Hello,

We make transport vehicles for workshops and stores, and sell them through dealers who install and service them. Many of their customers still move loads of up to 200 kg by hand truck. Please design a low, battery-powered guided vehicle that finds its way by QR codes on the floor, drives under a load stand, lifts it and carries it off. We expect to sell 200 a year. It is a mid-priced product: cost matters, but so does a dealer's second visit.

It works indoors on dry concrete. It may be at most 1000 mm long, 650 mm wide and 115 kg, and must turn on the spot inside a 1200 mm circle. Lowered, its carrying surface must lie no more than 425 mm above the floor. It must raise the full load by at least 80 mm within 15 s, with the load's centre up to 50 mm off the middle, and hold it if the power fails. Laden, it should reach 0.8 m/s and stop within 10 mm of a code. Humps and hollows of 8 mm must not cost it its grip, and it needs 20 mm of ground clearance.

The electrical system is 24 V, rated at 660 W, and should last three hours. Our chargers stand on the vehicle's right and touch two contacts, 142 and 174 mm above the floor, at 30 A. The battery must also be exchangeable without tools.

People walk in the same aisles. The vehicle must slow for something ahead, stop when it touches it, be stoppable by hand from either side, and show its state at every corner. A broken-down one must be movable by hand.

Dealers will also fit other tops, so the lift must come off. Those tops stand on four 6 mm dowels, 463 by 310 mm apart.

Regards

## Design

**What the load and the floor ask**

I expect about 100 kg of vehicle, so 300 kg roll, or 2.94 kN. At a rolling resistance of 2 % that needs 59 N to keep moving. The harder demands are grip on an uneven floor, a 200 kg load that stands high and up to 50 mm off centre, and a lift that packs under 425 mm.

**Turning in 1200 mm**

Two driven wheels sit at mid-length, with a castor near each corner. The farthest point is the end of the bumper, 455 ahead and 287 aside, so the swept circle is 2 × 538 = 1076 mm. Driven wheels near the rear, say 280 aft, would make it 2 × √(735² + 287²) = 1578 mm.

The camera looks down from the middle of the axle, so turning on the spot doesn't shift it off its code. That rules out motors in line with the wheels: a 68 mm gearbox and 142 mm of motor, starting 184 from the middle, would cross the centreline. The motors therefore lie lengthwise on right-angle gearboxes.

**Keeping the driven wheels down**

Six wheels on a rigid frame would lift the driven pair off at the first hump. Sprung wheels have another fault. Laden, I want about 880 N on them; springs set for that would carry nearly all of the 1 kN empty vehicle and leave the castors almost idle.

So each driven wheel shares a rocker with a rear castor, and the body hangs on the pivot between them, 190 behind the axle. With the load centred, their share is near 30 % of the laden weight driving forward, and about 25 % in reverse, when the castors have swung round. Grip is 0.3 × 2940 × 0.6 = 530 N, or 1.8 m/s². The rocker swings 2.5° each way between rubber buffers, which lets the wheels follow a floor about 11 mm higher or lower.

The pivot's place also decides when the body rears. With the load 50 aft and its centre 200 above the raised platform, the combined centre lies 155 ahead of the pivots and 455 above them. It rears at 9.81 × 155 / 455 = 3.3 m/s², after the tyres have slipped.

**Wheel drive**

Each 200 W servo gives 0.64 N m, and 0.64 × 30 × 0.9 = 17 N m at the wheel. Two wheels of 90 mm radius push with 378 N, six times the rolling resistance. At 100 rpm they run at 0.94 m/s. At peak torque the tyres slip first.

The tyre's middle overhangs the outer of two 6907 bearings by 30 mm. With the load off centre, 550 N on the wheel puts 550 × 58.5 / 28 = 1150 N on that bearing. The gearbox shaft only turns the hub through a key.

**A lift that packs low and comes off**

Four screw columns would need synchronising and stiff guides. One scissor stage gives the stroke and keeps the platform level. Its arms are 210 between pins and swing from 20 to 55°.

The lowest angle sets the screw force: (200 + 15) × 9.81 / tan 20° = 5.8 kN. At 10° it would be 12 kN. A 200 W motor through 24.4:1 gives 15.8 N m at a Tr20×4 screw. At 30 % efficiency that is 2π × 0.3 × 15.8 / 0.004 = 7.4 kN.

The drive hangs under the platform. In line with the screw, the 156 mm of motor and gearhead would stick out more than 100 mm past the platform's edge, so it lies beside the screw and turns it through two spur gears. The screw's pull reaches the platform through two 8 mm dowels, 129 apart. The nearer one takes 87/129 of it, or 78 MPa in shear. The farther sits in a slot across the pull, so the scatter in their distance can't jam them.

The arms are 6061-T6, 41.3 × 15.9. With the load 50 off centre, forward and to one side, a lower pivot bears about 1.1 kN, which bends the arm's bored middle with 1100 × 98.7 = 109 N m, or 26 MPa. Every pivot is a hardened 16 mm pin in lined bronze bushes. Lowered, 31 mm stay open between rails and tray walls.

**Body and processes at 200 a year**

Two hundred a year don't pay for press tools or castings. The body is laser-cut S235: floor and top frame 4.76 thick, webs 3.04, skin 1.9. Tabs locate the inner sheets for welding. A cross web stands at the rocker forks, where the body's weight comes in. Most scissor and drive parts are milled or turned from stock sizes. The rubber needs simple tooling: an extruded bumper profile and a tyre mould.

**Battery, charging and supply**

A pack dropped in from above would lie under the lift, so it sits in a side drawer that runs out 310 mm. A sprung latch opens as fingers take the pull, and a blind-mate dock makes the connection. Copper contacts lie flush in the right flank and are dead until the computer closes their contactor.

Driving draws 2 × 200 / 0.8 + 87 = 587 W; the lift runs only at a standstill. At 70 % efficiency, cruising draws 59 × 0.94 / 0.7 + 87 = 166 W, and 24 V × 30 Ah / 166 W gives 4.3 h.

**Stopping near people**

Two ultrasonic sensors hold the vehicle to 0.15 m/s when they see something ahead. The bumper has a thin nose over a tape switch and a 20 mm chamber behind it. If it ended with the flat front, the outer 67 on each side would have no switch. So it runs on past the rounded corners, where steel wings welded to the skin back it. Reaction takes about 7.5 mm and braking at 1.4 m/s² another 8, within the roughly 19 mm that I expect the chamber to give. The sensors aren't safety devices, and braking from 0.94 m/s takes 0.94² / (2 × 1.4) = 0.32 m. So a safety laser scanner must stop the vehicle short of people; its place, field and price have to be worked out.

Stop buttons on both flanks, the bumper and a watchdog act on one safety relay, which cuts motor torque and sets the spring brakes.

**Cables, assembly and service**

Looms pass through edged windows in the bulkheads, with free loops at the rocking motors. A retractile cord feeds the platform from a socket that stands on the top frame and reaches up through the deck.

The chassis is welded, tapped and coated first. Rockers, electrics and drawer follow, then the lift, which is built by itself and bolted to its deck. Castors and rocker pivots are reached from below, and the main fuses through a lid in the rear face.

To change tops, the dealer unplugs the lift, takes out 18 deck screws, raises deck and lift together, and undoes six bolts from beneath.

**Check against the brief**

- Length 877 and width 290 + 287 = 577 over bumper, antenna and breaker toggle: met. Turning circle 1076: met.
- Mass: my budget was 90 kg, but the pieces add up to about 102. That is over budget and under 115; met, to be weighed.
- Carrying surface 383 lowered, stroke 94: met. But a stand rises by 80 only if its underside lies no higher than 382.8 + 93.5 - 80 = 396: its height must be asked. Time 73 / 6.8 = 11 s: met by calculation.
- 200 kg, 50 off centre: the arms' 26 MPa lie far below 6061-T6's 276. An upper pin takes 3.8 kN 14 from its block, or 132 MPa, where C45 yields at 305: pins and arms hold. With the load raised, aft and to one side, a lower roller puts about 1030 N on a 9.5 mm track, or 650 MPa of contact pressure. The rails' tracks are 11 wide and, under about the same force, see 650 × √(9.5 / 11) = 604. S355 starts to yield below its surface at about 590, so such tracks might bed in. Tray walls and rails, these milled from plate, are therefore of S690, which starts at 590 × 690 / 355 = 1150 MPa: met by calculation.
- Holding without power: even with a frictionless screw, the motor's brake needs only 5800 × 0.004 / (2π × 24.4) = 0.15 N m; its maker must confirm that. The screw alone may creep under vibration.
- Speed 0.94 m/s: met. Stopping within 10 mm: to be tested.
- Uneven floor: the rockers reach 11 against 8 mm. But a hump under one front castor tilts the stiff body, and more than halves the weight on that side's rocker. That wheel then grips with under 530 / 4 = 132 N, and braking asks 300 × 1.4 / 2 = 210 N of it: missed. The front castors need a pivoted beam, still to be worked out; grip is then to be tested.
- Clearance 24.8 under the rocker buffers' studs: met.
- 24 V and 660 W: met. Three hours: to be tested.
- Charger heights 158 ± 16, a hand stop on each flank, four corner lamps and removable lift: met. Tool-free battery change: met, as the drawer brings the pack's plug 6 outside the flank. The 30 A suit the 40 A fuse, but the pack's maker must allow them for 30 Ah. The dowel sockets are in the right places. Four 6 mm dowels in four 6 mm holes would leave no room for scatter, so only one hole is close. A second is a slot, which a gauge points to the first while the glue sets, and the other two are 7 wide. That leaves 0.5 each way: to be tested with a top. Room for other tops: missed, as the lift's cable socket stays 27 above the deck, and a top needs an opening for it. The socket must be set at least 27 lower; the plug's way down to it and the looms' way round it have to be worked out. Slowing for something ahead: to be tested.
- Stopping on touch: the bumper's switch spans 574 - 2 × 7 = 560, the body's whole width, and 7.5 + 8 = 15.5 mm is less than the chamber's 19: met by calculation from 0.15 m/s. The bumper's end stands 7 outside the right flank, so its way past the charger must be checked. In reverse nothing senses a touch: the rear needs a switch and sensors.
- Stopping short of people at full speed: missed. It takes 320 mm of braking, and the laser scanner for it has to be worked out.
- Moving by hand: rolling takes 59 N, but the released gearmotors' drag has to be measured, and with a flat battery the brakes need 24 V at the rescue socket.
- Cost and second visits: not costed; price and the wearing parts' life have to be worked out.

Three other weak spots remain. Floor plate and top frame rely on the webs welded to them; I estimate 65 MPa in the whole chassis, to be confirmed by loading the first one. The upper pivot blocks have two round dowel holes only 22 apart, so some would need fitting: one hole must become a slot. The lift screw has no bellows and must be kept clean and greased.

The model that follows doesn't have the laser scanner, the lower cable socket, the front castors' beam, the rear's switch and sensors, and the pivot blocks' slots yet: they hold up its release.

design.py (build123d, millimetres) builds the pieces and their assembly, and ends with product, the parts list, where each made piece names the folder of its shop programs. Its other words: bodies: what moves as one, the first standing still; joins: how the copies of a body hold; joints: a tree, each at 0 in the pose drawn; stops: copies that meet at the end of a range; loops: pins that close a linkage; couples: gears, screws, belts and cables; rolls: how it runs on the floor; springs: their two ends; cables: drawn only; order: each copy with the way it comes from, and how far; show: about six seconds of the product at work; along: threaded on before the wire is fixed; carries: the load of its use; yearly: how many are made in a year; spec: the ratings, loads, sizes and flows of such a product; drives: what moves each axis; tools: tool points with their payload. Part 1 of 4:

FILE: design.py
"""Guided vehicle, 200 kg, with floor-code navigation and a scissor lift. The bumper is at -x, the battery hatch at -y."""

from functools import cache
from math import acos, cos, degrees, hypot, pi, radians, sin, tan

from build123d import *


# Screws
PITCH = {2.5: 0.45, 3: 0.5, 4: 0.7, 5: 0.8, 6: 1, 8: 1.25, 12: 1.75}
TAP_DRILL = {2.5: 2.05, 3: 2.5, 4: 3.3, 5: 4.2, 6: 5, 8: 6.8, 12: 10.2}
CLEAR = {2.5: 2.9, 3: 3.4, 4: 4.5, 5: 5.5, 6: 6.6, 8: 9}
SINK = 2.24  # ISO 10642 head, in diameters
LEAD_IN, ROOT_R = 0.5, 0.5
SIDES = (-1, 1)


def grid(a, b, x=0, y=0):
    """Four places, a and b to each side of (x, y)."""
    return [(x + i * a, y + j * b) for i in SIDES for j in SIDES]


def ring(count, radius, start=0):
    return [(radius * cos(radians(start + 360 * k / count)), radius * sin(radians(start + 360 * k / count))) for k in range(count)]


# Body
LENGTH, WIDTH, HEIGHT, CORNER, GROUND = 820, 560, 212, 60, 30
SKIN, WEB, PLATE = 1.9, 3.04, 4.76  # stock gauges
END, FLANK = LENGTH / 2, WIDTH / 2
FLOOR_Z, DECK_Z, FRAME_Z = GROUND + PLATE, HEIGHT - PLATE, HEIGHT - 2 * PLATE
AXLE_Z, ARCH_Z, ARCH_R = 90, 92, 101  # the tyre clears its arch by 5 at the top of its travel
LENS_X, LENS_Y, LENS_Z, LENS_H, LENS_T = 340, 170, 141, 18, 2
LENS_PLAY, DIFFUSER_T, DIFFUSER_LAP, LAMP_STRIP = 0.4, 3, 8, (3, 12)

# Frame
RIM_W = 30
BULKHEAD_XS = (-238, 103.5)
BAY_FRONT, BAY_DRIVE, BAY_REAR = -250, (-212, 98), 126
ROOF_X, ROOF_Y, GUSSET_X, GUSSET_Y, TONGUE_W = 105, 222, 241, 160, 36
WINDOW_Z, WINDOW_H, WINDOWS = 149, 66, ((0, 200), (-190, 130), (190, 130))
TRIM_L, TRIM_WALL, TRIM_LIP = WINDOWS[0][1] - 34, 1.5, 8
TAB_L, TAB_SHORT, TAB_PLAY = 20, 0.5, 0.3  # a tab ends short in its slot, and is plug welded
CROSS_TABS, WELL_TABS, STOOL_TABS, GUIDE_TABS = (-120, 120), (-80, 80), (-45, 45), (40, 225, 410)
WELL_Y, WELL_HOLE, WELL_RISE = 228, 104, 6
CASTER_X, FRONT_CASTER_Y, CASTER_HOLE, CASTER_HOLES = 325, 180, 124, grid(30, 30)
CASTER_H, CASTER_PLATE, CASTER_PLATE_T, CASTER_D, CASTER_TRAIL = 85, 80, 4, 65, 22
STOOL_SPAN, STOOL_R, STOOL_TOP, STOOL_HOLES = 128, 5, CASTER_H + PLATE, [(0, s * 52) for s in SIDES]
SHELF_X, SHELF_Z = BULKHEAD_XS[1] + WEB, 105
SHELF_TOP = SHELF_Z + WEB
CROSS_WEB_X, CROSS_WEB_TABS, CROSS_WEB_WINDOWS, CROSS_WEB_WINDOW = 169, (-148, 148), (-68, 68), (116, 40)
BELLIES, BELLY_W = ((112, 160), (176, 380)), 260
CAMERA_HOLE, CAMERA_PANE, ACCESS_HOLE, WINDOW_R, BAY_R = 88, (104, 3), 15, 15, 6
CLINCH_HOLE, WELD_NUT_HOLE = 4.2, 10.5  # for clinch nuts M2.5 and M3, and weld nuts DIN 929 M8

# Deck
DECK_GAP, EDGE_IN = 1, 15
CORNER_IN = CORNER - (CORNER - EDGE_IN) * cos(pi / 4)
DECK_SCREWS = [*grid(END - CORNER_IN, FLANK - CORNER_IN), *grid(END - EDGE_IN, 105), *[(x, s * (FLANK - EDGE_IN)) for x in (-183, 0, 183) for s in SIDES]]
DECK_BOLTS = grid(223, 176)
SOCKETS = [(x, s * 155) for x in (-135, 328) for s in SIDES]
SOCKET_D, SOCKET_FLANGE, SOCKET_L, SOCKET_HOLE = 12, 20, 13, (6, 10)

# Front face
FITTING_Z = 182
SONAR_Y, SONAR_W, SONAR_H, SONAR_T, SONAR_EYE, SONAR_SCREW, SONAR_BACK = 143, 60, 30, 3, 11.5, 26.5, (42, 20)
HORN_D, HORN_H, PORT_Y = 48, 15, 77
BUMPER_L, BUMPER_H, BUMPER_OUT, BUMPER_Z = 574, 31, 45, 54.5
BUMPER_WALL, BUMPER_BACK, BUMPER_WEB, BUMPER_CAP = 3.5, 8, (28, 33), 3
NOSE_WALL, NOSE_RIB, TAPE, TAPE_GAP = 1.2, 4, (4, 10), 0.5
DOVETAIL_T, DOVETAIL_NECK, DOVETAIL_HEAD = 5, 14, 19
BUMPER_SCREWS, BUMPER_LEAD_Y, BUMPER_LEAD_D = (-200, -100, 0, 100, 200), -70, 6
WING_Y, WING_DEEP, WING_H, WING_SCREWS, WING_TAP = 235, 25, 30, (-262, 262), 7
PROFILE_L = BUMPER_L - 2 * BUMPER_CAP

# Side
STOP_X, STOP_Z, POCKET_W, POCKET_H, POCKET_DEEP = -285, 167, 58, 56, 28
BUTTON_X, BUTTON_ZS = -213, (186, 154, 122)
BREAKER_X, BREAKER_Z, BREAKER_W, BREAKER_H, BREAKER_SCREWS = -156, 155, 18, 45, grid(17, 13)  # DIN 43880 window
BREAKER_BODY, BREAKER_LUG = (82, 56), (8, 35, 5.5)  # height, depth; a lug's diameter, depth and rise
HOLE_22, HOLE_19, HOLE_16 = 22.3, 19.2, 16.2  # panel holes, IEC 60947-5-1
HATCH_X, HATCH_Z, HATCH_W, HATCH_H, HATCH_R, HATCH_GAP = 215, 149, 214, 102, 10, 0.8
PULL_W, PULL_H, PULL_T, PULL_SCREW = 100, 21, 7, 46
PULL_SLOT, PULL_CORNER, PULL_TAP, HATCH_SET = (76, 18), 3.5, 4.3, 1

# Latch; heights are from the pull's middle
CUP_W, CUP_T, CUP_BOTTOM, CUP_TOP, CUP_CBORE = 106, 25, -34, 49, (6, 3)
BOLT_W, BOLT_T, BOLT_BOTTOM, BOLT_TOP, BOLT_PLAY, BOLT_TRAVEL = 84, 22, -23, 39, 0.3, 7.5
GRIP_BOTTOM, GRIP_TOP, LIP_T, LIP_RAMP = -13, 18, 4, 3
LIP_TOP = BOLT_TRAVEL - PULL_SLOT[1] / 2
BEAK_W, BEAK_T, BEAK_TOP, BEAK_RAMP = 30, 12, 57.5, 11
SPRING_D, SPRING_WIRE, SPRING_COILS, SPRING_FREE, SPRING_L = 8, 0.7, 5, 18.5, 15
CUP_FLOOR, BOLT_BACK = BOLT_BOTTOM - BOLT_TRAVEL, BOLT_T + BOLT_PLAY

# Battery drawer
BATTERY_W, BATTERY_L, BATTERY_H, BATTERY_PLAY = 172, 250, 82, 1
TRAY_T, TRAY_Z, TRAY_FRONT_W, TRAY_SIDE_H, TRAY_BACK_H, TRAY_WINDOW = 2.66, 109.5, 150, 40, 19, (110, 180)
TRAY_Y, TRAY_W, TRAY_L = SKIN - FLANK, BATTERY_W + 2 * BATTERY_PLAY, BATTERY_L + CUP_T + 2 * (BATTERY_PLAY + TRAY_T)
CUP_Y = TRAY_Y + TRAY_T
BATTERY_Y = CUP_Y + CUP_T + BATTERY_PLAY + BATTERY_L / 2
SLIDE_T, SLIDE_H, SLIDE_L, SLIDE_WEB, SLIDE_TRAVEL, SLIDE_Y, SLIDE_Z = 12.7, 35, 450, 5.5, 310, -275, 131
SLIDE_ROOM = 13.1  # the sprung tongues of a 12.7 slide take a side space of 12.7 to 13.5
GUIDE_X, GUIDE_H, GUIDE_SCREWS, TRAY_SCREWS = TRAY_W / 2 + TRAY_T + SLIDE_ROOM, 44, (75, 225, 435), (35, 135, 235)
GUIDE_XS = (HATCH_X - GUIDE_X - WEB, HATCH_X + GUIDE_X)
DOCK_X, DOCK_Z, DOCK_GAP, DOCK_DEEP, DOCK_PLAY, DOCK_FUNNEL, DOCK_H = 262, 141, 5, 18, 0.6, 3, 52
DOCK_Y, PLUG_W, PLUG_H = BATTERY_Y + BATTERY_L / 2 + DOCK_GAP, 36, 18
POLES, POLE_D, POLE_L, PILOTS, PILOT_PIN_D, PILOT_PIN_L = [(s * 9, 0) for s in SIDES], 6, 12, [(0, s * 5) for s in SIDES], 2, 5
DOCK_HOLES, FUSE_HOLES = [(s * 30, 20) for s in SIDES], [(s * 34, 0) for s in SIDES]
FUSE_X, FUSE_Y, CHARGE_FUSE_Y, CHARGE_SWITCH_Y = 360, -42, 42, 123

# Far flank and rear face
CHARGE_X, CHARGE_Z, CHARGE_W, CHARGE_H, CHARGE_T, CHARGE_R, CHARGE_SCREW = 215, 158, 132, 72, 9.5, 6, 57
CONTACT_Z, CONTACT_W, CONTACT_H, CONTACT_R, CONTACT_SUNK, CONTACT_PLAY, CONTACT_AIR = 16, 80, 18, 5, PLATE - SKIN, 0.4, 6
CONTACT_NUT, LUG_T, LUG_L, LUG_D = 4.7, 1, 24, 7
ANTENNA_Y, RELEASE_Y, RESCUE_Z = 140, -140, 130
LID_Z, LID_W, LID_H, LID_R, LID_WINDOW, LID_SCREWS = 148, 200, 80, 8, (170, 60), grid(91, 30)

# Wheels
TYRE_D, TYRE_W, TYRE_OUT, TREADS, TREAD = 2 * AXLE_Z, 45, 277, 72, 2.5
RIM_D, DISH_D, DISH_DEEP, CAP_D, CAP_H = 130, 119, 15, 35, 11
WHEEL_PCD, WHEEL_PHASE, WHEEL_CBORE = 82, 18, (14, 8.5)
WHEEL_HOLES = ring(8, WHEEL_PCD / 2)
CAP_DIMPLE, CAP_SPIGOT, DISH_R, TYRE_R = (3, 2), 8, 4, 4
RIM_WEB, CAP_SEAT, CAP_TIGHT = 13, 25, 0.07
RIM_BACK = TYRE_W - DISH_DEEP - RIM_WEB

# Drive units, measured outward from the gearbox's face
DRIVE_Y, CARRIER_W, CARRIER_H, CARRIER_T, BOSS_D, BOSS_Z = 184, 96, 70, 38, 66, 50
SEAT_TIGHT, BUSH_TIGHT, PRESS, RETAINER = 0.02, 0.03, 0.04, 0.04  # three interferences; the gap for retaining compound
SEAT_SLIP = 0.01  # H7
BEARING_BORE, BEARING_D, BEARING_W, BEARING_ZS = 35, 55, 10, (7, 35)  # 6907
SEAL_BORE, SEAL_D, SEAL_W = 40, 50, 4
SEAT_DEEP = BEARING_ZS[1] + BEARING_W
HUB_Z0, HUB_D, HUB_T, SPIGOT_H = 2, 100, 12, 3
HUB_FACE = TYRE_OUT - DISH_DEEP - RIM_WEB - DRIVE_Y
CLIP_D, CLIP_W, CLIP_T = 33, 1.6, 1.5  # DIN 471 35
AXLE_D, AXLE_KEY = 20, (6, 32, 2.8)  # DIN 6885: width, length, depth in the hub
GEARBOX_L, GEARBOX_HOLES, GEARBOX_TAP = 68, grid(28, 28), 15
MOTOR_X, MOTOR_W, MOTOR_L, BRAKE_L, ENCODER_L, DRIVE_RATIO = 66, 60, 92, 30, 20, 30
GUARD_W, GUARD_RISE, GUARD_DROP, GUARD_HOLES, GUARD_TAP = 110, 13, 40, [(s * 41, 0) for s in SIDES], 7

# Rockers. Each carrier rests on its drive wheel and on a rear castor, and the body hangs on the pivot between them.
# So the drive wheels bear 30 % of the weight, and the wheels follow a floor that is 11 higher or lower. The pivots lie so far aft that
# the tyres slip before the laden body rears. Both buffers meet the carrier's head; the pad is then still 4 under the shelf.
FORK_L, FORK_TOP, FORK_FLOOR, FORK_GAP, FORK_IN, FORK_OUT, FORK_R = 36, 18, 22, 40.2, 42.5, 48, 2
FORK_SCREWS, FORK_TAP = [(i * 10, y) for i in SIDES for y in (-31.5, 34)], 14
TAIL_H, TAIL_START, TAIL_END, TAIL_R = 30, 90, 252, 20
TAIL_Z = AXLE_Z - CARRIER_H / 2
ROCK_X, ROCK_Y, ROCK_Z, ROCK = CROSS_WEB_X + WEB + FORK_L / 2, DRIVE_Y + CARRIER_T / 2, TAIL_Z + TAIL_H / 2, 2.5
ROCK_WINDOW_Y, ROCK_WINDOW_Z, ROCK_WINDOW = 190.5, 73, (71, 54)
SHOULDER_L, SHOULDER_THREAD, SHOULDER_HEAD, SHOULDER_END = 70, 18, (24, 11), 27  # ISO 7379 16 x 70, M12
PAD_X, PAD_T, PAD_R, PAD_SCREW_XS, PAD_CBORE = 210, 7.94, 10, (222, 242), (14, 8)
BUFFER_D, BUFFER_H, BUFFER_STUD, BUFFER_X, POST_D, POST_TAP = 20, 10, 10, -35, 22.225, 13
BUFFERS, POST_Z = [(BUFFER_X, side * ROCK_Y) for side in SIDES], 2 * AXLE_Z - FLOOR_Z
CASTERS = [(end * CASTER_X, side * y) for end, y in zip(SIDES, (FRONT_CASTER_Y, ROCK_Y)) for side in SIDES]

# Electrics
DRIVER_X, DRIVER_YS, DRIVER_L, DRIVER_W, DRIVER_H, DRIVER_EAR = -130, (-62, 0, 62), 110, 36, 70, 63
DRIVER_HOLES = [(i * DRIVER_EAR, y) for i in SIDES for y in DRIVER_YS]
CONTACTOR_AT, CONTACTOR_HOLES = (BREAKER_X, -222), [(s * 31, 0) for s in SIDES]
RESISTOR_AT, RESISTOR_HOLES = (-86, -203), [(s * 20, 0) for s in SIDES]
DIN_X, DIN_L, SHORT_DIN_L, DIN_W, DIN_H, DIN_HOLES = -316, 224, 116, 35, 7.5, [(0, s * 106) for s in SIDES]  # EN 60715 rails
MODULES = {"Plus terminal": (-91, 18, 60, 50), "Minus terminal": (-72, 18, 60, 50), "Logic fuse": (-58, 8, 60, 50),
           "Brake terminal": (-47, 12, 80, 50), "Safety relay": (-29, 22.5, 110, 90), "Converter": (-2, 30, 90, 90),
           "Computer": (42, 54, 100, 90), "Radio": (85, 28, 90, 90)}  # place, width, depth, height
STOOL_MODULES = {"Precharge fuse": (-196, 8, 60, 50), "Precharge relay": (-182, 17.5, 90, 56), "Watchdog relay": (-163, 17.5, 90, 56),
                 "Brake relay": (-144, 17.5, 90, 56)}  # on the left stool
CHOPPER_L, CHOPPER_W, CHOPPER_H = 90, 48, 34  # on the right stool
BRIDGE_T, BRIDGE_W, BRIDGE_SPAN, BRIDGE_H, BRIDGE_FOOT, BRIDGE_HOLES = 3.42, 76, 112, 95, 86, grid(22, 76)
BRIDGE_Z, BRIDGE_R = FLOOR_Z + BRIDGE_H, 4.5
CAMERA_W, CAMERA_H, CAMERA_HOLES = 42, 40, grid(15, 15)
GYRO_Y, GYRO_HOLES = -42, [(s * 17, 0) for s in SIDES]
BARREL_D, BARREL_L, BARREL_PLAY, HOOD_WALL, HOOD_MOUTH, HOOD_FLANGE, HOOD_PLAY = 28, 28, 0.6, 2, (42, 50), 56, 0.5
FOAM_T, FOAM_SQUEEZED = 3, 2.1
HOOD_L = BRIDGE_Z - CAMERA_H - FLOOR_Z - CAMERA_PANE[1] - FOAM_SQUEEZED
BOARD_T, LAMP_W, LAMP_EYE, LAMP_RING, LAMP_HOLES, LAMP_POST = 1.6, 88, 51, 35, grid(32, 32), 80
CONTROL_AT, CONTROL_W, CONTROL_H, CONTROL_HOLES, CONTROL_POST = (197, 114), 130, 86, grid(60, 38), 10
PLUGS = {"supply": (-44, -34), "can": (-24, -34), "ring lamp": (-4, -34), "horn": (14, -34), "buttons": (38, -34),
         "left sonar": (-42, 34), "right sonar": (-18, 34), "left lamps": (6, 34), "right lamps": (24, 34), "relay": (42, 34)}
LAMP_PLUG = (0, -34)

# Lift tray
BASE_L, BASE_W, BASE_T, WALL_T, WALL_H = 484, 284, 19.05, 9.53, 52
BASE_TOP, WALL_OUT = HEIGHT + BASE_T, BASE_W / 2
WALL_IN = WALL_OUT - WALL_T
BASE_BOLTS, BASE_TAP = [(x, s * 108) for x in (-190, 0, 190) for s in SIDES], 13
BASE_POCKETS, BASE_POCKET, POCKET_CORNER = (-150, 150), (160, 180, 14), 12
CHEQUER_PITCH, CHEQUER_BARS, CHEQUER_STEP, CHEQUER_L = 50, 4, 8.5, 26
CHEQUER_W, CHEQUER_DEEP = 3.969, 0.5  # plate this thick has no rolled tread, so its bars are milled as grooves
WALL_SCREW_XS, WALL_CBORE, WALL_TAP = (-220, -110, 0, 110, 220), (7.5, 8), 11
WALL_SCREWS = [(x, s * (WALL_OUT - WALL_T / 2)) for x in WALL_SCREW_XS for s in SIDES]
WALL_DOWEL_D, WALL_DOWEL_XS = 5, (-165, 165)
WALL_DOWELS = [(x, s * (WALL_OUT - WALL_T / 2)) for x in WALL_DOWEL_XS for s in SIDES]
WALL_DOWEL_HOLES, WALL_DOWEL_SLOTS = WALL_DOWELS[:2], WALL_DOWELS[2:]
DOWEL_FLOAT, DOWEL_PLAY = 0.5, 0.04  # a dowel's room in its slot: each way along it, and in all across it
LIFT_LEAD, LIFT_LEAD_D, LIFT_CABLE_D, LIFT_SOCKET_H, LIFT_SOCKET_BACK, LIFT_PLUG_NECK = (180, 38), 30, 9, 24.5, 16, (20, 15)
COIL_AT, COIL_R, COIL_ZS, CLIP_X, CLIP_SCREW, CLIP_TAP = (2, 65), 27, ((256, 270, 280, 287), (338, 342, 346, 350)), 62, 12, 9
CLIP_Y = COIL_AT[1] + COIL_R
CLIP_HOLE = (CLIP_X, CLIP_Y - CLIP_SCREW)

# Scissor; it has no bellows, and 31 stay clear between rail and wall when it is down
ARM_L, ARM_W, ARM_T, PIVOT_X, LOW_Z = 210, 41.275, 15.875, -63, 263
ANGLE, ANGLE_DOWN, ANGLE_UP = 34, 20, 55
SPAN, SPAN_DOWN, SPAN_UP = (ARM_L * cos(radians(a)) for a in (ANGLE, ANGLE_DOWN, ANGLE_UP))
RISE = ARM_L * sin(radians(ANGLE))
ROLL_X, HIGH_Z, CROSS_X, CROSS_Z = PIVOT_X + SPAN, LOW_Z + RISE, PIVOT_X + SPAN / 2, LOW_Z + RISE / 2
SLOT_X, SLOT_L, ROLLER_D, ROLLER_W, SLOT_PLAY = 88, 160, 19, 11, 0.1
ARM_STOCK, ARM_BOSS_D, ARM_PAD, ARM_CRANK, CRANK_FROM = 25.4, 28, 20, 4.7, (56, 40)  # on the inner faces and behind the rail
ARM_BOSS = ARM_STOCK - ARM_T
PIN_D, PIN_PLAY, HEAD_D, HEAD_T, PIN_CAP_T, SPACER_D = 16, 0.04, 25, 3, 4.5, 22
RELIEF_W, RELIEF_D, SHIM_T, PIN_FLAT = 1.1, 15.4, 0.5, (12.7, 1)
E_CLIP_BORE, E_CLIP_D, E_CLIP_T, E_CLIP_GROOVE, E_CLIP_PLAY, E_CLIP_LAND = 12, 23, 1.3, 1.35, 0.4, 2.5  # DIN 6799 12
SHAFT_D, SHAFT_SEAT, SHAFT_KEY = 28.575, 22, (6, 20, 2.8)  # bright bar, DIN 6885
BUSH_D, BUSH_L, SHORT_BUSH_L, BUSH_FLANGE, END_PLAY, SIDE_GAP = 18, 17, 12, 1, 0.2, 0.5
STUD_D, STUD_SHORT, PIN_TAP = 12, 0.6, 12
ROLLER_STUD, ROLLER_PLAIN, ROLLER_TAP, ROLLER_SET = 20, 10, 23, 0.6  # KR19
OUTER_Y, INNER_Y = WALL_OUT + END_PLAY, WALL_IN - SIDE_GAP  # faces of the bushes' flanges
OUTER_END, INNER_END, SPACER_Y = OUTER_Y + BUSH_L + END_PLAY, INNER_Y - ARM_STOCK - 2 * BUSH_FLANGE - END_PLAY, INNER_Y + END_PLAY
CENTRE_END = OUTER_Y + ARM_T + 2 * BUSH_FLANGE + END_PLAY
SHAFT_SHOULDER, SHAFT_END = INNER_Y - BUSH_FLANGE - ARM_STOCK, WALL_OUT - (WALL_T + ROLLER_W) / 2 - ROLLER_SET
SHAFT_KEY_YS = [s * (SHAFT_SHOULDER + ARM_STOCK / 2) for s in SIDES]

# Platform and rails
PLATFORM_W, PLATFORM_WAIST, LOBE_R, PLATFORM_T, HANG = 404, 356, 52, 12.7, 30
PLATFORM_Z, PLATFORM_HOLES, PLATFORM_HOLE_D = HIGH_Z + HANG, [(x, 0) for x in (-160, 0, 160)], 7
PLATFORM_TAP, DOWEL_D, DOWEL_L, DOWEL_DEEP, FOOT_T = 8.9, 8, 14, 7.5, 8.5
RAIL_L, RAIL_H, RAIL_W, RAIL_T, RAIL_IN = 386, 50.8, 31.75, 6.35, 160
RAIL_OUT = RAIL_IN + RAIL_T
TRACK_W, TRACK_DROP, TRACK_R = 11.112, 22, 8
RAIL_SCREW_XS, RAIL_SCREW_Y = (-165, -55, 55, 165), 146
TIE_X, TIE_DROP, TIE_D, TIE_TAP = -185, 32, 15.875, 13
BLOCK_T, BLOCK_L, BLOCK_R, BLOCK_SCREW, BLOCK_DOWEL, RAIL_HOLE = 25, 78, 17, 30, 11, 17
BLOCK_Y, E_CLIP_Y = INNER_END - BLOCK_T / 2, INNER_END - BLOCK_T - E_CLIP_PLAY

# Lift drive, measured forward from the gear housing's rear face
HOUSING_X, HOUSING_L, HOUSING_END, HOUSING_EAR, HOUSING_FLOOR, GEAR_ROOM = -109, 50, 31, 19, 21, 54
MODULE, PINION_TEETH, GEAR_TEETH, BACKLASH, GEAR_Z, GEAR_W, GEAR_HUB = 1.5, 27, 33, 0.1, 22, 14, (24, 2)
CENTRES = MODULE * (PINION_TEETH + GEAR_TEETH) / 2
EAR_YS = (HOUSING_END + 11, -CENTRES - HOUSING_END - 11)
EAR_DOWEL_HOLE, EAR_DOWEL_SLOT = [(-y, HANG, HOUSING_L / 2) for y in EAR_YS]
EAR_SCREW_ZS, COVER_HOLES, COVER_TAP = (7, HOUSING_L - 7), grid(CENTRES / 2 + 24, 22, CENTRES / 2), 9
JOURNAL_D, SMALL_D, SMALL_W, THRUST_Z, THRUST_W, RACE_PLAY, WEB_HOLE = 15, 28, 7, 11, 9, 0.5, 20  # 6902 and 51102
GEAR_KEY, PINION_KEY, GEAR_BORE = (4, 14, 1.8), (4, 12, 1.8), 12  # DIN 6885
GEAR_SEAT, SPLIT_PIN_D, SPLIT_PIN_Z = GEAR_Z - GEAR_HUB[1], 3.2, GEAR_Z + GEAR_W + 10
LIFT_MOTOR_D, LIFT_HEAD_L, LIFT_MOTOR_L, LIFT_BRAKE_D, LIFT_BRAKE_L, LIFT_ENCODER_L, LIFT_RATIO = 52, 52, 80, 44, 16, 8, 20
PILOT_D, PILOT_H, LIFT_MOTOR_HOLES, HEAD_SEAT, HEAD_SUNK = 32, 3, ring(4, 20, 45), LIFT_MOTOR_D + 0.5, 15
PINION_Z = GEAR_Z - HEAD_SUNK
SCREW_D, SCREW_LEAD, NUT_D, NUT_FLANGE, NUT_HOLES, NUT_TAP = 20, 4, 28, 8, [(s * 21, 0) for s in SIDES], 11
SAFETY_NUT_L, WEAR_GAP, DOG_W, END_CAP_D, END_CAP_T, END_TAP = 12, 1.5, 6, 28, 7, 16
CROSSHEAD_W, CROSSHEAD_H, CROSSHEAD_NECK, CROSSHEAD_FLAT, TRUNNION_IN = 44, 38.1, 26, 30, 25
TRUNNION_Y, TRUNNION_L = WALL_OUT - ARM_CRANK, OUTER_END - WALL_OUT
CROSSHEAD_END = TRUNNION_Y - HEAD_T
SWITCH_XS, SWITCH_Y, SWITCH_HOLES, SWITCH_TAP = (38, 154), 36, [(0, s * 10) for s in SIDES], 7  # they trip 2 before the nut meets its stops
JUNCTION_AT, JUNCTION_HOLES, JUNCTION_H, CORD_GRIP = (-8, 62), [(s * 22, 0) for s in SIDES], 22, (15, 8)
EYE_Y, EYE_D, EYE_HOLE, EYE_OUT, EYE_T = -21, 18, 6.5, 6, 6.35

UP, DOWN, FORE, AFT = (0, 0, 1), (0, 0, -1), (-1, 0, 0), (1, 0, 0)
ABOVE, BELOW = (Align.CENTER, Align.CENTER, Align.MIN), (Align.CENTER, Align.CENTER, Align.MAX)
STANDING, HANGING = (Align.CENTER, Align.MIN), (Align.CENTER, Align.MAX)
CUT = Mode.SUBTRACT


def at(origin, z=UP, x=None):
    """A place whose own z points along z."""
    return Location(Plane(origin, x or (AFT if z[0] == 0 else (0, z[0], 0)), z))


def moved(points, x=0, y=0, z=0):
    return [(x + a, y + b, z) for a, b in points]


def holes(places, d, depth=None):
    with Locations(*places):
        Hole(d / 2, depth)


def sunk(places, size):
    with Locations(*places):
        CounterSinkHole(CLEAR[size] / 2, SINK * size / 2, counter_sink_angle=90)


def drilled(places, d, depth):
    """Blind holes that end in the drill's point."""
    with Locations(*places):
        Cylinder(d / 2, depth, align=BELOW, mode=CUT)
        with Locations((0, 0, -depth)):
            Cone(0, d / 2, d / 2 / tan(radians(59)), align=BELOW, mode=CUT)


def tap_hole_depth(size, depth):
    return depth + 1.7 * PITCH[size]


def tapped(places, size, depth):
    holes(places, size, depth)
    drilled(places, TAP_DRILL[size], tap_hole_depth(size, depth))


def seats(places, d, depth):
    """Flat-bottomed bores with a lead-in."""
    with Locations(*places):
        Cylinder(d / 2, depth, align=BELOW, mode=CUT)
        Cone(d / 2, d / 2 + LEAD_IN, LEAD_IN, align=BELOW, mode=CUT)


def rod(d, z0, z1, mode=Mode.ADD):
    with Locations((0, 0, z0)):
        Cylinder(d / 2, z1 - z0, align=ABOVE, mode=mode)


def block(w, h, z0, z1, x=0, y=0, mode=Mode.ADD):
    with Locations((x, y, z0)):
        Box(w, h, z1 - z0, align=ABOVE, mode=mode)


def slots(places, w, h):
    """Through slots for tabs of this section."""
    with Locations(*places):
        Box(w + TAB_PLAY, h + TAB_PLAY, 3 * PLATE, mode=CUT)


def tabs(places, into):
    """Tabs across an edge along x, for a plate of this thickness."""
    with BuildSketch() as s:
        with Locations(*places):
            Rectangle(TAB_L, 2 * (into - TAB_SHORT))
    return s.sketch


def rims(builder, *wanted):
    """The round edges about z that have these (diameter, z)."""
    return [e for e in builder.edges().filter_by(GeomType.CIRCLE) if hypot(e.arc_center.X, e.arc_center.Y) < 0.01
            and any(abs(2 * e.radius - d) < 0.01 and abs(e.arc_center.Z - z) < 0.01 for d, z in wanted)]


def keyway(bore, key, z0, z1, x=0):
    with BuildSketch(Plane.XY.offset(z0)) as s:
        with Locations((x, 0)):
            RectangleRounded(bore / 2 + key[2], key[0], ROOT_R, align=(Align.MIN, Align.CENTER))
    extrude(s.sketch, z1 - z0, mode=CUT)


def plan(inset):
    """The body's outline, so far inside the skin's outer face."""
    with BuildSketch() as s:
        RectangleRounded(LENGTH - 2 * inset, WIDTH - 2 * inset, CORNER - inset)
    return s.sketch


def arch(radius, drop):
    with BuildSketch() as s:
        Rectangle(2 * radius, drop, align=HANGING)
        with BuildLine():
            ThreePointArc((radius, 0), (0, radius), (-radius, 0))
            Line((-radius, 0), (radius, 0))
        make_face()
    return s.sketch


def strip(points, thickness, radius):
    """The section of a sheet that is bent along a middle line, with this inner radius."""
    with BuildSketch() as s:
        with BuildLine():
            FilletPolyline(*points, radius=radius + thickness / 2)
        trace(line_width=thickness)
    return s.sketch


def on_flank(side, x, z, y=FLANK):
    return at((x, side * y, z), (0, side, 0), (-side, 0, 0))


def on_end(end, y, z, x=END):
    return at((end * x, y, z), (end, 0, 0))


# ---------------------------------------------------------------- Welded chassis


def make_floor_plate():
    """Under the shelf it is open: the rockers' pivots are reached from below."""
    with BuildPart() as p:
        extrude(plan(SKIN), PLATE)
        for side in SIDES:
            block(2 * ARCH_R, FLANK - WELL_Y, 0, PLATE, 0, side * (FLANK + WELL_Y) / 2, CUT)
        with BuildSketch():
            for x0, x1 in BELLIES:
                with Locations(((x0 + x1) / 2, 0)):
                    RectangleRounded(x1 - x0, BELLY_W, WINDOW_R)
        extrude(amount=PLATE, mode=CUT)
        slots(bulkhead_tabs() + [(CROSS_WEB_X + WEB / 2, y) for y in CROSS_WEB_TABS], WEB, TAB_L)
        slots([(x, side * (WELL_Y - SKIN / 2)) for x in WELL_TABS for side in SIDES], TAB_L, SKIN)
        slots([(x + side * (STOOL_SPAN + PLATE) / 2, y + tab) for x, y in CASTERS[:2] for side in SIDES for tab in STOOL_TABS], PLATE, TAB_L)
        holes(CASTERS, CASTER_HOLE)
        holes([(0, 0)], CAMERA_HOLE)
        holes(fork_screws(), CLEAR[8])
        holes(BUFFERS, 6)
        holes(pad_screws(), ACCESS_HOLE)
        holes(floor_taps(), 4)
    return p.part


def bulkhead_tabs():
    return [(x + WEB / 2, y) for x in BULKHEAD_XS for y in CROSS_TABS]


def fork_screws():
    return [(ROCK_X + x, side * (ROCK_Y + y)) for side in SIDES for x, y in FORK_SCREWS]


def pad_screws():
    return [(x, side * ROCK_Y) for side in SIDES for x in PAD_SCREW_XS]


def floor_taps():
    return [*moved(BRIDGE_HOLES), *moved(DRIVER_HOLES, DRIVER_X), *moved(CONTACTOR_HOLES, *CONTACTOR_AT),
            *moved(RESISTOR_HOLES, *RESISTOR_AT), *moved(DIN_HOLES, DIN_X)]


def half_skin(end):
    """Half of the skin; the halves meet over the wheels."""
    with BuildPart() as p:
        extrude(Plane.XY.offset(GROUND) * (plan(0) - plan(SKIN)), HEIGHT - GROUND)
        block(END, WIDTH, GROUND, HEIGHT, -end * END / 2, mode=CUT)
        extrude(Plane.XZ * Pos(0, ARCH_Z) * arch(ARCH_R, ARCH_Z), FLANK, both=True, mode=CUT)
        for side in SIDES:
            block(2 * (END - LENS_X), 2 * (FLANK - LENS_Y), LENS_Z - LENS_H / 2, LENS_Z + LENS_H / 2, end * END, side * FLANK, CUT)
    return p.part


def window(place, w, h, r):
    with BuildSketch(Plane(place)) as s:
        RectangleRounded(w, h, r)
    extrude(s.sketch, -SKIN, mode=CUT)


def sonar_screws():
    return [side * SONAR_Y + k * SONAR_SCREW for side in SIDES for k in SIDES]


def make_front_skin():
    with BuildPart() as p:
        add(half_skin(-1))
        for side in SIDES:
            window(on_flank(side, STOP_X, STOP_Z), POCKET_W, POCKET_H, 8)
            window(on_end(-1, side * SONAR_Y, FITTING_Z), SONAR_BACK[0] + 1, SONAR_BACK[1] + 1, 2)
        window(on_flank(-1, BREAKER_X, BREAKER_Z), BREAKER_W + 0.6, BREAKER_H + 0.6, 0.5)
        holes([on_flank(-1, BREAKER_X + x, BREAKER_Z + z) for x, z in BREAKER_SCREWS], CLEAR[2.5], SKIN)
        holes([on_flank(-1, BUTTON_X, z) for z in BUTTON_ZS], HOLE_19, SKIN)
        holes([on_end(-1, 0, FITTING_Z)], HOLE_22, SKIN)
        holes([on_end(-1, PORT_Y, FITTING_Z)], HOLE_16, SKIN)
        holes([on_end(-1, y, FITTING_Z) for y in sonar_screws()], CLINCH_HOLE, SKIN)
        holes([on_end(-1, y, BUMPER_Z) for y in BUMPER_SCREWS], CLINCH_HOLE, SKIN)
        holes([on_end(-1, BUMPER_LEAD_Y, BUMPER_Z)], BUMPER_LEAD_D, SKIN)
    return p.part


def make_rear_skin():
    with BuildPart() as p:
        add(half_skin(1))
        window(on_flank(-1, HATCH_X, HATCH_Z), HATCH_W, HATCH_H, HATCH_R)
        window(on_flank(1, CHARGE_X, CHARGE_Z), CONTACT_W + 2 * CONTACT_AIR, CONTACT_H + 2 * (CONTACT_Z + CONTACT_AIR), CHARGE_R)
        holes([on_flank(1, CHARGE_X + side * CHARGE_SCREW, CHARGE_Z) for side in SIDES], CLEAR[4], SKIN)
        window(on_end(1, 0, LID_Z), *LID_WINDOW, LID_R)
        holes([on_end(1, y, LID_Z + z) for y, z in LID_SCREWS], CLINCH_HOLE, SKIN)
        holes([on_end(1, ANTENNA_Y, FITTING_Z)], HOLE_16, SKIN)
        holes([on_end(1, RELEASE_Y, z) for z in (FITTING_Z, RESCUE_Z)], HOLE_19, SKIN)
        slots([on_end(1, y, SHELF_Z + WEB / 2) for y in CROSS_TABS], TAB_L, WEB)
    return p.part


def make_top_frame():
    """A rim inside the skin, with a strap over each bulkhead, a roof over each wheel, a gusset under each rear deck bolt, and tongues for
    the lift's socket and the buffers' posts."""
    with BuildPart() as p:
        extrude(plan(SKIN), PLATE)
        with BuildSketch() as bays:
            add(plan(RIM_W))
            for x0, x1 in ((BAY_FRONT, BAY_DRIVE[0]), (BAY_DRIVE[1], BAY_REAR)):
                with Locations(((x0 + x1) / 2, 0)):
                    Rectangle(x1 - x0, WIDTH, mode=CUT)
            with Locations(*[(0, side * FLANK) for side in SIDES]):
                Rectangle(2 * ROOF_X, 2 * (FLANK - ROOF_Y), mode=CUT)
            for side in SIDES:
                corners = [(ROOF_X, GUSSET_Y), (GUSSET_X, GUSSET_Y), (GUSSET_X + (FLANK - GUSSET_Y) / 2, FLANK), (ROOF_X, FLANK)]
                Polygon(*[(x, side * y) for x, y in corners[::side]], align=None, mode=CUT)
            with Locations((BAY_REAR, LIFT_LEAD[1])):
                Rectangle(LIFT_LEAD[0] + TONGUE_W / 2 - BAY_REAR, TONGUE_W, align=(Align.MIN, Align.CENTER), mode=CUT)
            with Locations(*[(BUFFER_X, side * FLANK) for side in SIDES]):
                Rectangle(TONGUE_W, 2 * (FLANK - ROCK_Y) + POST_D, mode=CUT)
            fillet([v for v in bays.vertices() if abs(v.X) < END - CORNER - 1], BAY_R)
        extrude(amount=PLATE, mode=CUT)
        holes(DECK_SCREWS, 4)
        holes(DECK_BOLTS, WELD_NUT_HOLE)
        holes([LIFT_LEAD], HOLE_22)
        sunk(moved(BUFFERS, z=PLATE), 5)
        slots(bulkhead_tabs(), WEB, TAB_L)
        slots([(HATCH_X, CUP_Y + BOLT_BACK - BEAK_T / 2)], BEAK_W + 3, BEAK_T + 1)  # the latch catches here
    return p.part


def rocker_windows():
    with BuildSketch() as s:
        with Locations(*[(side * ROCK_WINDOW_Y, ROCK_WINDOW_Z - FLOOR_Z) for side in SIDES]):
            RectangleRounded(*ROCK_WINDOW, BAY_R)
    return s.sketch


@cache
def make_bulkhead():
    """Looms pass the upper windows; in the rear one the rockers pass the lower."""
    with BuildPart() as p:
        with BuildSketch():
            Rectangle(WIDTH - 2 * SKIN, FRAME_Z - FLOOR_Z, align=STANDING)
            add(tabs([(y, z) for y in CROSS_TABS for z in (0, FRAME_Z - FLOOR_Z)], PLATE))
            for y, width in WINDOWS:
                with Locations((y, WINDOW_Z - FLOOR_Z)):
                    RectangleRounded(width, WINDOW_H, WINDOW_R, mode=CUT)
            add(rocker_windows(), mode=CUT)
        extrude(amount=WEB)
        slots([(y, SHELF_Z + WEB / 2 - FLOOR_Z) for y in CROSS_TABS], TAB_L, WEB)
    return p.part


def make_cross_web():
    """Ties floor plate, shelf and flanks together where the body hangs on the rockers' forks."""
    with BuildPart() as p:
        with BuildSketch():
            Rectangle(WIDTH - 2 * SKIN, SHELF_Z - FLOOR_Z, align=STANDING)
            add(tabs([(y, 0) for y in CROSS_WEB_TABS], PLATE))
            with Locations(*[(y, (SHELF_Z - FLOOR_Z) / 2) for y in CROSS_WEB_WINDOWS]):
                RectangleRounded(*CROSS_WEB_WINDOW, WINDOW_R, mode=CUT)
            add(rocker_windows(), mode=CUT)
        extrude(amount=WEB)
    return p.part


def shelf_taps():
    crosswise = ((FUSE_Y, FUSE_HOLES), (CHARGE_FUSE_Y, FUSE_HOLES), (CHARGE_SWITCH_Y, CONTACTOR_HOLES))
    return [*moved(DOCK_HOLES, DOCK_X, DOCK_Y), *[(FUSE_X, y + foot, 0) for y, feet in crosswise for foot, _ in feet]]


def make_shelf():
    """Shuts the rear castors off from the battery and the boards."""
    with BuildPart() as p:
        with BuildSketch():
            add(plan(SKIN))
            with Locations((SHELF_X, 0)):
                Rectangle(LENGTH, WIDTH, align=(Align.MAX, Align.CENTER), mode=CUT)
            for x, into in ((SHELF_X, WEB), (END - SKIN, SKIN)):
                add(tabs([(y, -x) for y in CROSS_TABS], into).rotate(Axis.Z, 90))
        extrude(amount=WEB)
        slots([(x + WEB / 2, SLIDE_Y + y) for x in GUIDE_XS for y in GUIDE_TABS], WEB, TAB_L)
        holes(shelf_taps(), 4)
        holes(moved(CONTROL_HOLES, *CONTROL_AT), 3)
    return p.part


@cache
def make_caster_stool():
    x, z = (STOOL_SPAN + PLATE) / 2, CASTER_H - FLOOR_Z
    with BuildPart() as p:
        extrude(Plane.XZ * strip([(-x, -z), (-x, PLATE / 2), (x, PLATE / 2), (x, -z)], PLATE, STOOL_R), STOOL_SPAN / 2, both=True)
        for side in SIDES:
            extrude(Plane.YZ.offset(side * x) * tabs([(y, -z) for y in STOOL_TABS], PLATE), PLATE / 2, both=True)
        holes(CASTER_HOLES, 6)
        holes(STOOL_HOLES, 4)
    return p.part


@cache
def make_stool_cheek():
    """Two of them shut a stool into a cup over its castor."""
    with BuildPart() as p:
        with BuildSketch() as s:
            Rectangle(STOOL_SPAN + PLATE, CASTER_H + PLATE / 2 - FLOOR_Z, align=STANDING)
            fillet(s.vertices().group_by(Axis.Y)[-1], STOOL_R + PLATE / 2)
        extrude(amount=SKIN)
    return p.part


@cache
def make_arch_liner():
    with BuildPart() as p:
        extrude(arch(ARCH_R + SKIN, ARCH_Z - FLOOR_Z) - arch(ARCH_R, ARCH_Z - FLOOR_Z), FLANK - SKIN - WELL_Y)
    return p.part


@cache
def make_well_wall():
    """Closes the wheel well, and ties the top frame to the floor plate. The hub's flange passes its hole."""
    with BuildPart() as p:
        block(2 * (ARCH_R + SKIN), FRAME_Z - FLOOR_Z, 0, SKIN, 0, (FRAME_Z + FLOOR_Z) / 2 - AXLE_Z)
        extrude(tabs([(x, FLOOR_Z - AXLE_Z) for x in WELL_TABS], PLATE), SKIN)
        holes([(0, WELL_RISE)], WELL_HOLE)
    return p.part


@cache
def make_stop_pocket():
    with BuildPart() as p:
        for plane, across, along in ((Plane.XZ, POCKET_W, POCKET_H), (Plane.YZ, POCKET_H, POCKET_W)):
            x = (across + SKIN) / 2
            extrude(plane * strip([(-x, POCKET_DEEP), (-x, -SKIN / 2), (x, -SKIN / 2), (x, POCKET_DEEP)], SKIN, SKIN), along / 2 - SKIN - 0.5, both=True)
        holes([(0, 0)], HOLE_22)
    return p.part


# ---------------------------------------------------------------- Deck and fittings


def make_deck():
    with BuildPart() as p:
        extrude(plan(SKIN + DECK_GAP), PLATE)
        sunk(moved(DECK_SCREWS, z=PLATE), 4)
        holes(DECK_BOLTS + BASE_BOLTS, CLEAR[8])
        holes(SOCKETS, SOCKET_D)
        holes([LIFT_LEAD], LIFT_LEAD_D + 2)
    return p.part


@cache
def make_module_socket(hole=SOCKET_HOLE[0]):
    """Takes a 6 mm locating dowel of another top module."""
    with BuildPart() as p:
        rod(SOCKET_FLANGE, 0, 1)
        rod(SOCKET_D - RETAINER, -SOCKET_L, 0)
        chamfer(rims(p, (SOCKET_FLANGE, 1), (SOCKET_D - RETAINER, -SOCKET_L)), LEAD_IN)
        drilled([(0, 0, 1)], hole, SOCKET_HOLE[1])
    return p.part


def make_slot_socket():
    """Sets the top straight. It is glued in on a gauge that points its slot to the close socket."""
    with BuildPart() as p:
        add(make_module_socket())
        extrude(dowel_slot((0, 0, 1), SOCKET_HOLE[0]), -SOCKET_HOLE[1], mode=CUT)
    return p.part


@cache
def make_wide_socket():
    """Leaves its dowel room to stray."""
    return make_module_socket(SOCKET_HOLE[0] + 2 * DOWEL_FLOAT)


def corner_band(inner, thickness, height, more):
    """A band round a corner of the body, about the corner's centre."""
    r = inner + thickness / 2
    ends = END - CORNER - LENS_X + more, FLANK - CORNER - LENS_Y + more
    with BuildPart() as p:
        extrude(strip([(-ends[0], r), (r, r), (r, -ends[1])], thickness, inner), height / 2, both=True)
    return p.part


@cache
def make_corner_lens():
    return corner_band(CORNER - SKIN, LENS_T, LENS_H - 2 * LENS_PLAY, -LENS_PLAY)


@cache
def make_diffuser():
    """Laps the window from inside, and carries lens and lamp."""
    return corner_band(CORNER - SKIN - DIFFUSER_T, DIFFUSER_T, LENS_H + 2 * DIFFUSER_LAP, DIFFUSER_LAP)


def bumper_section(wall=0, start=0, end=BUMPER_OUT):
    """The bumper's outline, or what lies inside a wall between two depths."""
    with BuildSketch() as s:
        Ellipse(BUMPER_OUT - wall, BUMPER_H / 2 - wall)
        with Locations((start, 0)):
            Rectangle(end - start, 2 * BUMPER_H, align=(Align.MIN, Align.CENTER), mode=Mode.INTERSECT)
    return s.sketch


def dovetail():
    with BuildSketch() as s:
        Polygon((0, -DOVETAIL_NECK / 2), (DOVETAIL_T, -DOVETAIL_HEAD / 2), (DOVETAIL_T, DOVETAIL_HEAD / 2), (0, DOVETAIL_NECK / 2), align=None)
    return s.sketch


def bumper_chambers():
    """The thin nose yields first: after 2 mm its rib presses the tape switch on the thick web. The stiffer chamber behind then gives
    19 mm more while the vehicle stops, and keeps the tape pressed."""
    with BuildSketch() as nose:
        add(bumper_section(NOSE_WALL, BUMPER_WEB[1]))
        with Locations((BUMPER_WEB[1] + TAPE[0] + TAPE_GAP, 0)):
            Rectangle(BUMPER_OUT, NOSE_RIB, align=(Align.MIN, Align.CENTER), mode=CUT)
        fillet([v for v in nose.vertices() if abs(v.Y) > 1], 0.5)
    with BuildSketch() as s:
        add(bumper_section(BUMPER_WALL, BUMPER_BACK, BUMPER_WEB[0]))
        fillet([v for v in s.vertices() if abs(v.Y) > 1], 1)
        add(nose.sketch)
    return s.sketch


def make_bumper_rail():
    with BuildPart() as p:
        extrude(dovetail(), PROFILE_L / 2, both=True)
        sunk([at((DOVETAIL_T, 0, y), AFT) for y in BUMPER_SCREWS + WING_SCREWS], 3)
        holes([at((0, 0, BUMPER_LEAD_Y), AFT)], BUMPER_LEAD_D)
    return p.part


@cache
def make_bumper_wing():
    """Backs the bumper's end at a rounded corner of the skin; x is aft from the front, y outward."""
    with BuildPart() as p:
        with BuildSketch():
            with Locations((0, WING_Y)):
                Rectangle(WING_DEEP, FLANK - WING_Y, align=Align.MIN)
            with Locations((END, 0)):
                add(plan(0), mode=CUT)
        extrude(amount=WING_H / 2, both=True)
        tapped([at((0, WING_SCREWS[1], 0), FORE)], 3, WING_TAP)
    return p.part


def make_bumper_profile():
    with BuildPart() as p:
        extrude(bumper_section() - bumper_chambers() - dovetail(), PROFILE_L / 2, both=True)
        holes([at((DOVETAIL_T, 0, BUMPER_LEAD_Y), FORE)], BUMPER_LEAD_D, BUMPER_WEB[1] + 1 - DOVETAIL_T)
    return p.part

@cache
def make_bumper_cap():
    with BuildPart() as p:
        extrude(bumper_section(), BUMPER_CAP)
    return p.part


def make_charge_block():
    """Lies inside the skin and holds the contacts flush with the flank."""
    with BuildPart() as p:
        with BuildSketch():
            RectangleRounded(CHARGE_W, CHARGE_H, CHARGE_R)
        extrude(amount=CHARGE_T)
        with BuildSketch(Plane.XY.offset(CHARGE_T)):
            with Locations(*[(0, side * CONTACT_Z) for side in SIDES]):
                RectangleRounded(CONTACT_W + CONTACT_PLAY, CONTACT_H + CONTACT_PLAY, CONTACT_R)
        extrude(amount=-CONTACT_SUNK, mode=CUT)
        holes([(0, side * CONTACT_Z) for side in SIDES], CLEAR[5])
        holes([(side * CHARGE_SCREW, 0) for side in SIDES], CLEAR[4])
    return p.part


def make_fuse_lid():
    with BuildPart() as p:
        with BuildSketch():
            RectangleRounded(LID_W, LID_H, LID_R)
        extrude(amount=SKIN)
        holes(LID_SCREWS, CLEAR[3] + 0.4)
    return p.part


@cache
def make_charge_contact():
    with BuildPart() as p:
        with BuildSketch():
            RectangleRounded(CONTACT_W, CONTACT_H, CONTACT_R)
        extrude(amount=PLATE)
        sunk([(0, 0, PLATE)], 5)
    return p.part


# ---------------------------------------------------------------- Battery drawer


def make_hatch():
    with BuildPart() as p:
        with BuildSketch():
            RectangleRounded(HATCH_W - 2 * HATCH_GAP, HATCH_H - 2 * HATCH_GAP, HATCH_R - HATCH_GAP)
            RectangleRounded(*[size + HATCH_SET for size in PULL_SLOT], PULL_CORNER, mode=CUT)
        extrude(amount=SKIN)
        holes([(side * PULL_SCREW, 0) for side in SIDES], 3 + 2 * HATCH_SET)  # wide, to set the hatch even in its opening
    return p.part


def make_hatch_pull():
    with BuildPart() as p:
        block(PULL_W, PULL_H, 0, PULL_T)
        with BuildSketch(Plane.XY.offset(PULL_T)):
            RectangleRounded(*PULL_SLOT, PULL_CORNER)
        extrude(amount=-PULL_T, mode=CUT)
        tapped([at((side * PULL_SCREW, 0, 0), DOWN) for side in SIDES], 3, PULL_TAP)
    return p.part


def make_pull_cup():
    """Closes the pull from behind and guides the latch bolt; the battery stands against its back."""
    with BuildPart() as p:
        block(CUP_W, CUP_TOP - CUP_BOTTOM, -CUP_T, 0, 0, (CUP_TOP + CUP_BOTTOM) / 2)
        with BuildSketch():
            with Locations((0, CUP_FLOOR)):
                RectangleRounded(BOLT_W + 2 * BOLT_PLAY, BOLT_TOP - CUP_FLOOR, PULL_CORNER, align=STANDING)
            Rectangle(BEAK_W + 2 * BOLT_PLAY, CUP_TOP, align=STANDING)
        extrude(amount=-BOLT_BACK - BOLT_PLAY, mode=CUT)
        with Locations(*[at((side * PULL_SCREW, 0, -CUP_T), DOWN) for side in SIDES]):
            CounterBoreHole(CLEAR[3] / 2, CUP_CBORE[0] / 2, CUP_CBORE[1])
    return p.part


def make_latch_bolt():
    """Its lip stands in the pull's slot. Fingers that slide over it and rest on the sill have pressed the beak out of the top frame,
    and pull behind the lip; the beak's ramp lets the drawer slam shut."""
    with BuildPart() as p:
        with BuildSketch(Plane.XY.offset(-BOLT_BACK)):
            with Locations((0, BOLT_BOTTOM)):
                RectangleRounded(BOLT_W, BOLT_TOP - BOLT_BOTTOM, PULL_CORNER + 0.5, align=STANDING)
            with Locations((0, GRIP_BOTTOM)):
                RectangleRounded(PULL_SLOT[0], GRIP_TOP - GRIP_BOTTOM, PULL_CORNER, align=STANDING, mode=CUT)
        extrude(amount=BOLT_T)
        with BuildSketch(Plane.YZ):
            with Locations((0, -BOLT_PLAY)):
                Polygon((GRIP_BOTTOM, -LIP_T), (LIP_TOP, -LIP_T), (LIP_TOP, -LIP_RAMP), (LIP_TOP - LIP_RAMP, 0), (GRIP_BOTTOM, 0), align=None)
        extrude(amount=PULL_SLOT[0] / 2, both=True)
        with BuildSketch(Plane.YZ):
            with Locations((0, -BOLT_BACK)):
                Polygon((BOLT_TOP, 0), (BEAK_TOP - BOLT_TRAVEL, 0), (BEAK_TOP, BEAK_RAMP), (BEAK_TOP, BEAK_T), (BOLT_TOP, BEAK_T), align=None)
        extrude(amount=BEAK_W / 2, both=True)
        holes([at((0, BOLT_BOTTOM, BOLT_T / 2 - BOLT_BACK), (0, -1, 0))], SPRING_D + 2 * BOLT_PLAY, SPRING_L - BOLT_TRAVEL)
    return p.part


def make_latch_spring():
    with BuildPart() as p:
        rod(SPRING_D, 0, SPRING_L)
        rod(SPRING_D - 2 * SPRING_WIRE, 0, SPRING_L, CUT)
    return p.part


def tray_screws(side):
    return [(side * TRAY_W / 2, SLIDE_Y + y - TRAY_Y, SLIDE_Z - TRAY_Z) for y in TRAY_SCREWS]


def make_drawer_tray():
    """The battery drops in from above; its plug lies over the low back, so it fits one way only."""
    t, x, front = TRAY_T / 2, (TRAY_W + TRAY_T) / 2, HATCH_Z + CUP_TOP - TRAY_Z
    with BuildPart() as p:
        lengthwise = strip([(t, front), (t, t), (TRAY_L - t, t), (TRAY_L - t, TRAY_BACK_H)], TRAY_T, TRAY_T)
        extrude(Plane.YZ * lengthwise, TRAY_FRONT_W / 2, both=True)
        crosswise = strip([(-x, TRAY_SIDE_H), (-x, t), (x, t), (x, TRAY_SIDE_H)], TRAY_T, TRAY_T)
        extrude(Plane.XZ.offset(-TRAY_L / 2) * crosswise, TRAY_L / 2 - 4 * TRAY_T, both=True)
        with BuildSketch():
            with Locations((0, BATTERY_Y - TRAY_Y)):
                RectangleRounded(*TRAY_WINDOW, WINDOW_R)
        extrude(amount=TRAY_T, mode=CUT)
        with BuildSketch(Plane.XZ):
            with Locations((0, HATCH_Z - TRAY_Z)):
                RectangleRounded(*PULL_SLOT, PULL_CORNER)
        extrude(amount=-TRAY_T, mode=CUT)
        holes([at((side * PULL_SCREW, 0, HATCH_Z - TRAY_Z), (0, 1, 0)) for side in SIDES], CLEAR[3], TRAY_T)
        with Locations(*[at(place, (-side, 0, 0)) for side in SIDES for place in tray_screws(side)]):
            CounterSinkHole(CLEAR[3] / 2, SINK * 3 / 2, TRAY_T, 90)
    return p.part


@cache
def make_drawer_guide():
    """Stands on the shelf and carries a slide."""
    with BuildPart() as p:
        with BuildSketch():
            Rectangle(SLIDE_L, GUIDE_H, align=Align.MIN)
            add(tabs([(y, 0) for y in GUIDE_TABS], WEB))
        extrude(amount=WEB)
        holes([(y, SLIDE_Z - SHELF_TOP) for y in GUIDE_SCREWS], CLEAR[4] + 0.5)
    return p.part


# ---------------------------------------------------------------- Drive units


def carrier_outline():
    low, head = -CARRIER_H / 2, CARRIER_W / 2
    with BuildSketch() as s:
        Polygon((-head, low), (TAIL_END, low), (TAIL_END, low + TAIL_H), (TAIL_START, low + TAIL_H), (head, -low), (-head, -low), align=None)
        fillet([v for v in s.vertices() if 0 < v.X < TAIL_END - 1], TAIL_R)
    return s.sketch


@cache
def make_left_carrier():
    """The rocker: its head holds bearings, seal and gearmotor, its tail the castor's pad."""
    with BuildPart() as p:
        extrude(carrier_outline(), CARRIER_T)
        rod(BOSS_D, CARRIER_T, BOSS_Z)
        seats([at((0, 0, 0), DOWN)], BEARING_D + SEAT_SLIP, SEAT_DEEP)
        seats([(0, 0, BOSS_Z)], SEAL_D - SEAT_TIGHT, BOSS_Z)
        seats([(ROCK_X, ROCK_Z - AXLE_Z, CARRIER_T), at((ROCK_X, ROCK_Z - AXLE_Z, 0), DOWN)], BUSH_D, CARRIER_T)
        tapped([at((x, y, 0), DOWN) for x, y in GEARBOX_HOLES], 6, GEARBOX_TAP)
        tapped(moved(GUARD_HOLES, z=CARRIER_T), 4, GUARD_TAP)
        with Locations(*[at((x, -CARRIER_H / 2, CARRIER_T / 2), (0, -1, 0)) for x in PAD_SCREW_XS]):
            CounterBoreHole(CLEAR[8] / 2, PAD_CBORE[0] / 2, PAD_CBORE[1])
    return p.part


def make_right_carrier():
    return mirror(make_left_carrier(), Plane.XZ)


def fork_cheeks():
    """Seen from above; y is outward from the rocker's middle."""
    with BuildSketch() as s:
        for y0, y1 in ((-FORK_IN, -FORK_GAP / 2), (FORK_GAP / 2, FORK_OUT)):
            with Locations((0, y0)):
                RectangleRounded(FORK_L, y1 - y0, FORK_R, align=STANDING)
    return s.sketch


def fork_outline():
    with BuildSketch() as s:
        with Locations((0, -FORK_IN)):
            RectangleRounded(FORK_L, FORK_IN + FORK_OUT, FORK_R, align=STANDING)
    return s.sketch


@cache
def make_rocker_fork():
    """Stands against the cross web, which sets the wheel square. The shoulder screw is tightened on the bore's bottom."""
    foot = FLOOR_Z - ROCK_Z
    with BuildPart() as p:
        extrude(Plane.XY.offset(foot) * fork_outline(), -foot - FORK_FLOOR)
        extrude(Plane.XY.offset(-FORK_FLOOR) * fork_cheeks(), FORK_FLOOR + FORK_TOP)
        seats([at((0, -FORK_IN, 0), (0, -1, 0))], PIN_D, FORK_IN + SHOULDER_END)
        holes([at((0, FORK_OUT, 0), (0, 1, 0))], 12)
        tapped([at((x, y, foot), DOWN) for x, y in FORK_SCREWS], 8, FORK_TAP)
    return p.part


@cache
def make_caster_pad():
    with BuildPart() as p:
        with BuildSketch():
            with Locations((PAD_X, 0)):
                RectangleRounded(CASTER_X + CASTER_PLATE / 2 - PAD_X, CASTER_PLATE, PAD_R, align=(Align.MIN, Align.CENTER))
        extrude(amount=PAD_T)
        holes(moved(CASTER_HOLES, CASTER_X), 6)
        holes([(x, 0) for x in PAD_SCREW_XS], 8)
    return p.part


@cache
def make_buffer_post():
    """Hangs under the top frame and carries the upper buffer."""
    with BuildPart() as p:
        rod(POST_D, 0, FRAME_Z - POST_Z)
        chamfer(rims(p, (POST_D, 0), (POST_D, FRAME_Z - POST_Z)), LEAD_IN)
        tapped([at((0, 0, 0), DOWN)], 6, POST_TAP)
        tapped([(0, 0, FRAME_Z - POST_Z)], 5, POST_TAP)
    return p.part


@cache
def make_wheel_guard():
    """Moves with the carrier, 1 mm behind the well wall, and covers its hole."""
    with BuildPart() as p:
        with BuildSketch() as s:
            with Locations((0, GUARD_RISE)):
                add(arch(GUARD_W / 2, GUARD_RISE + GUARD_DROP))
            fillet(s.vertices().group_by(Axis.Y)[0], PAD_R)
        extrude(amount=WEB)
        holes([(0, 0)], BOSS_D + 0.5)
        holes(GUARD_HOLES, CLEAR[4])
    return p.part
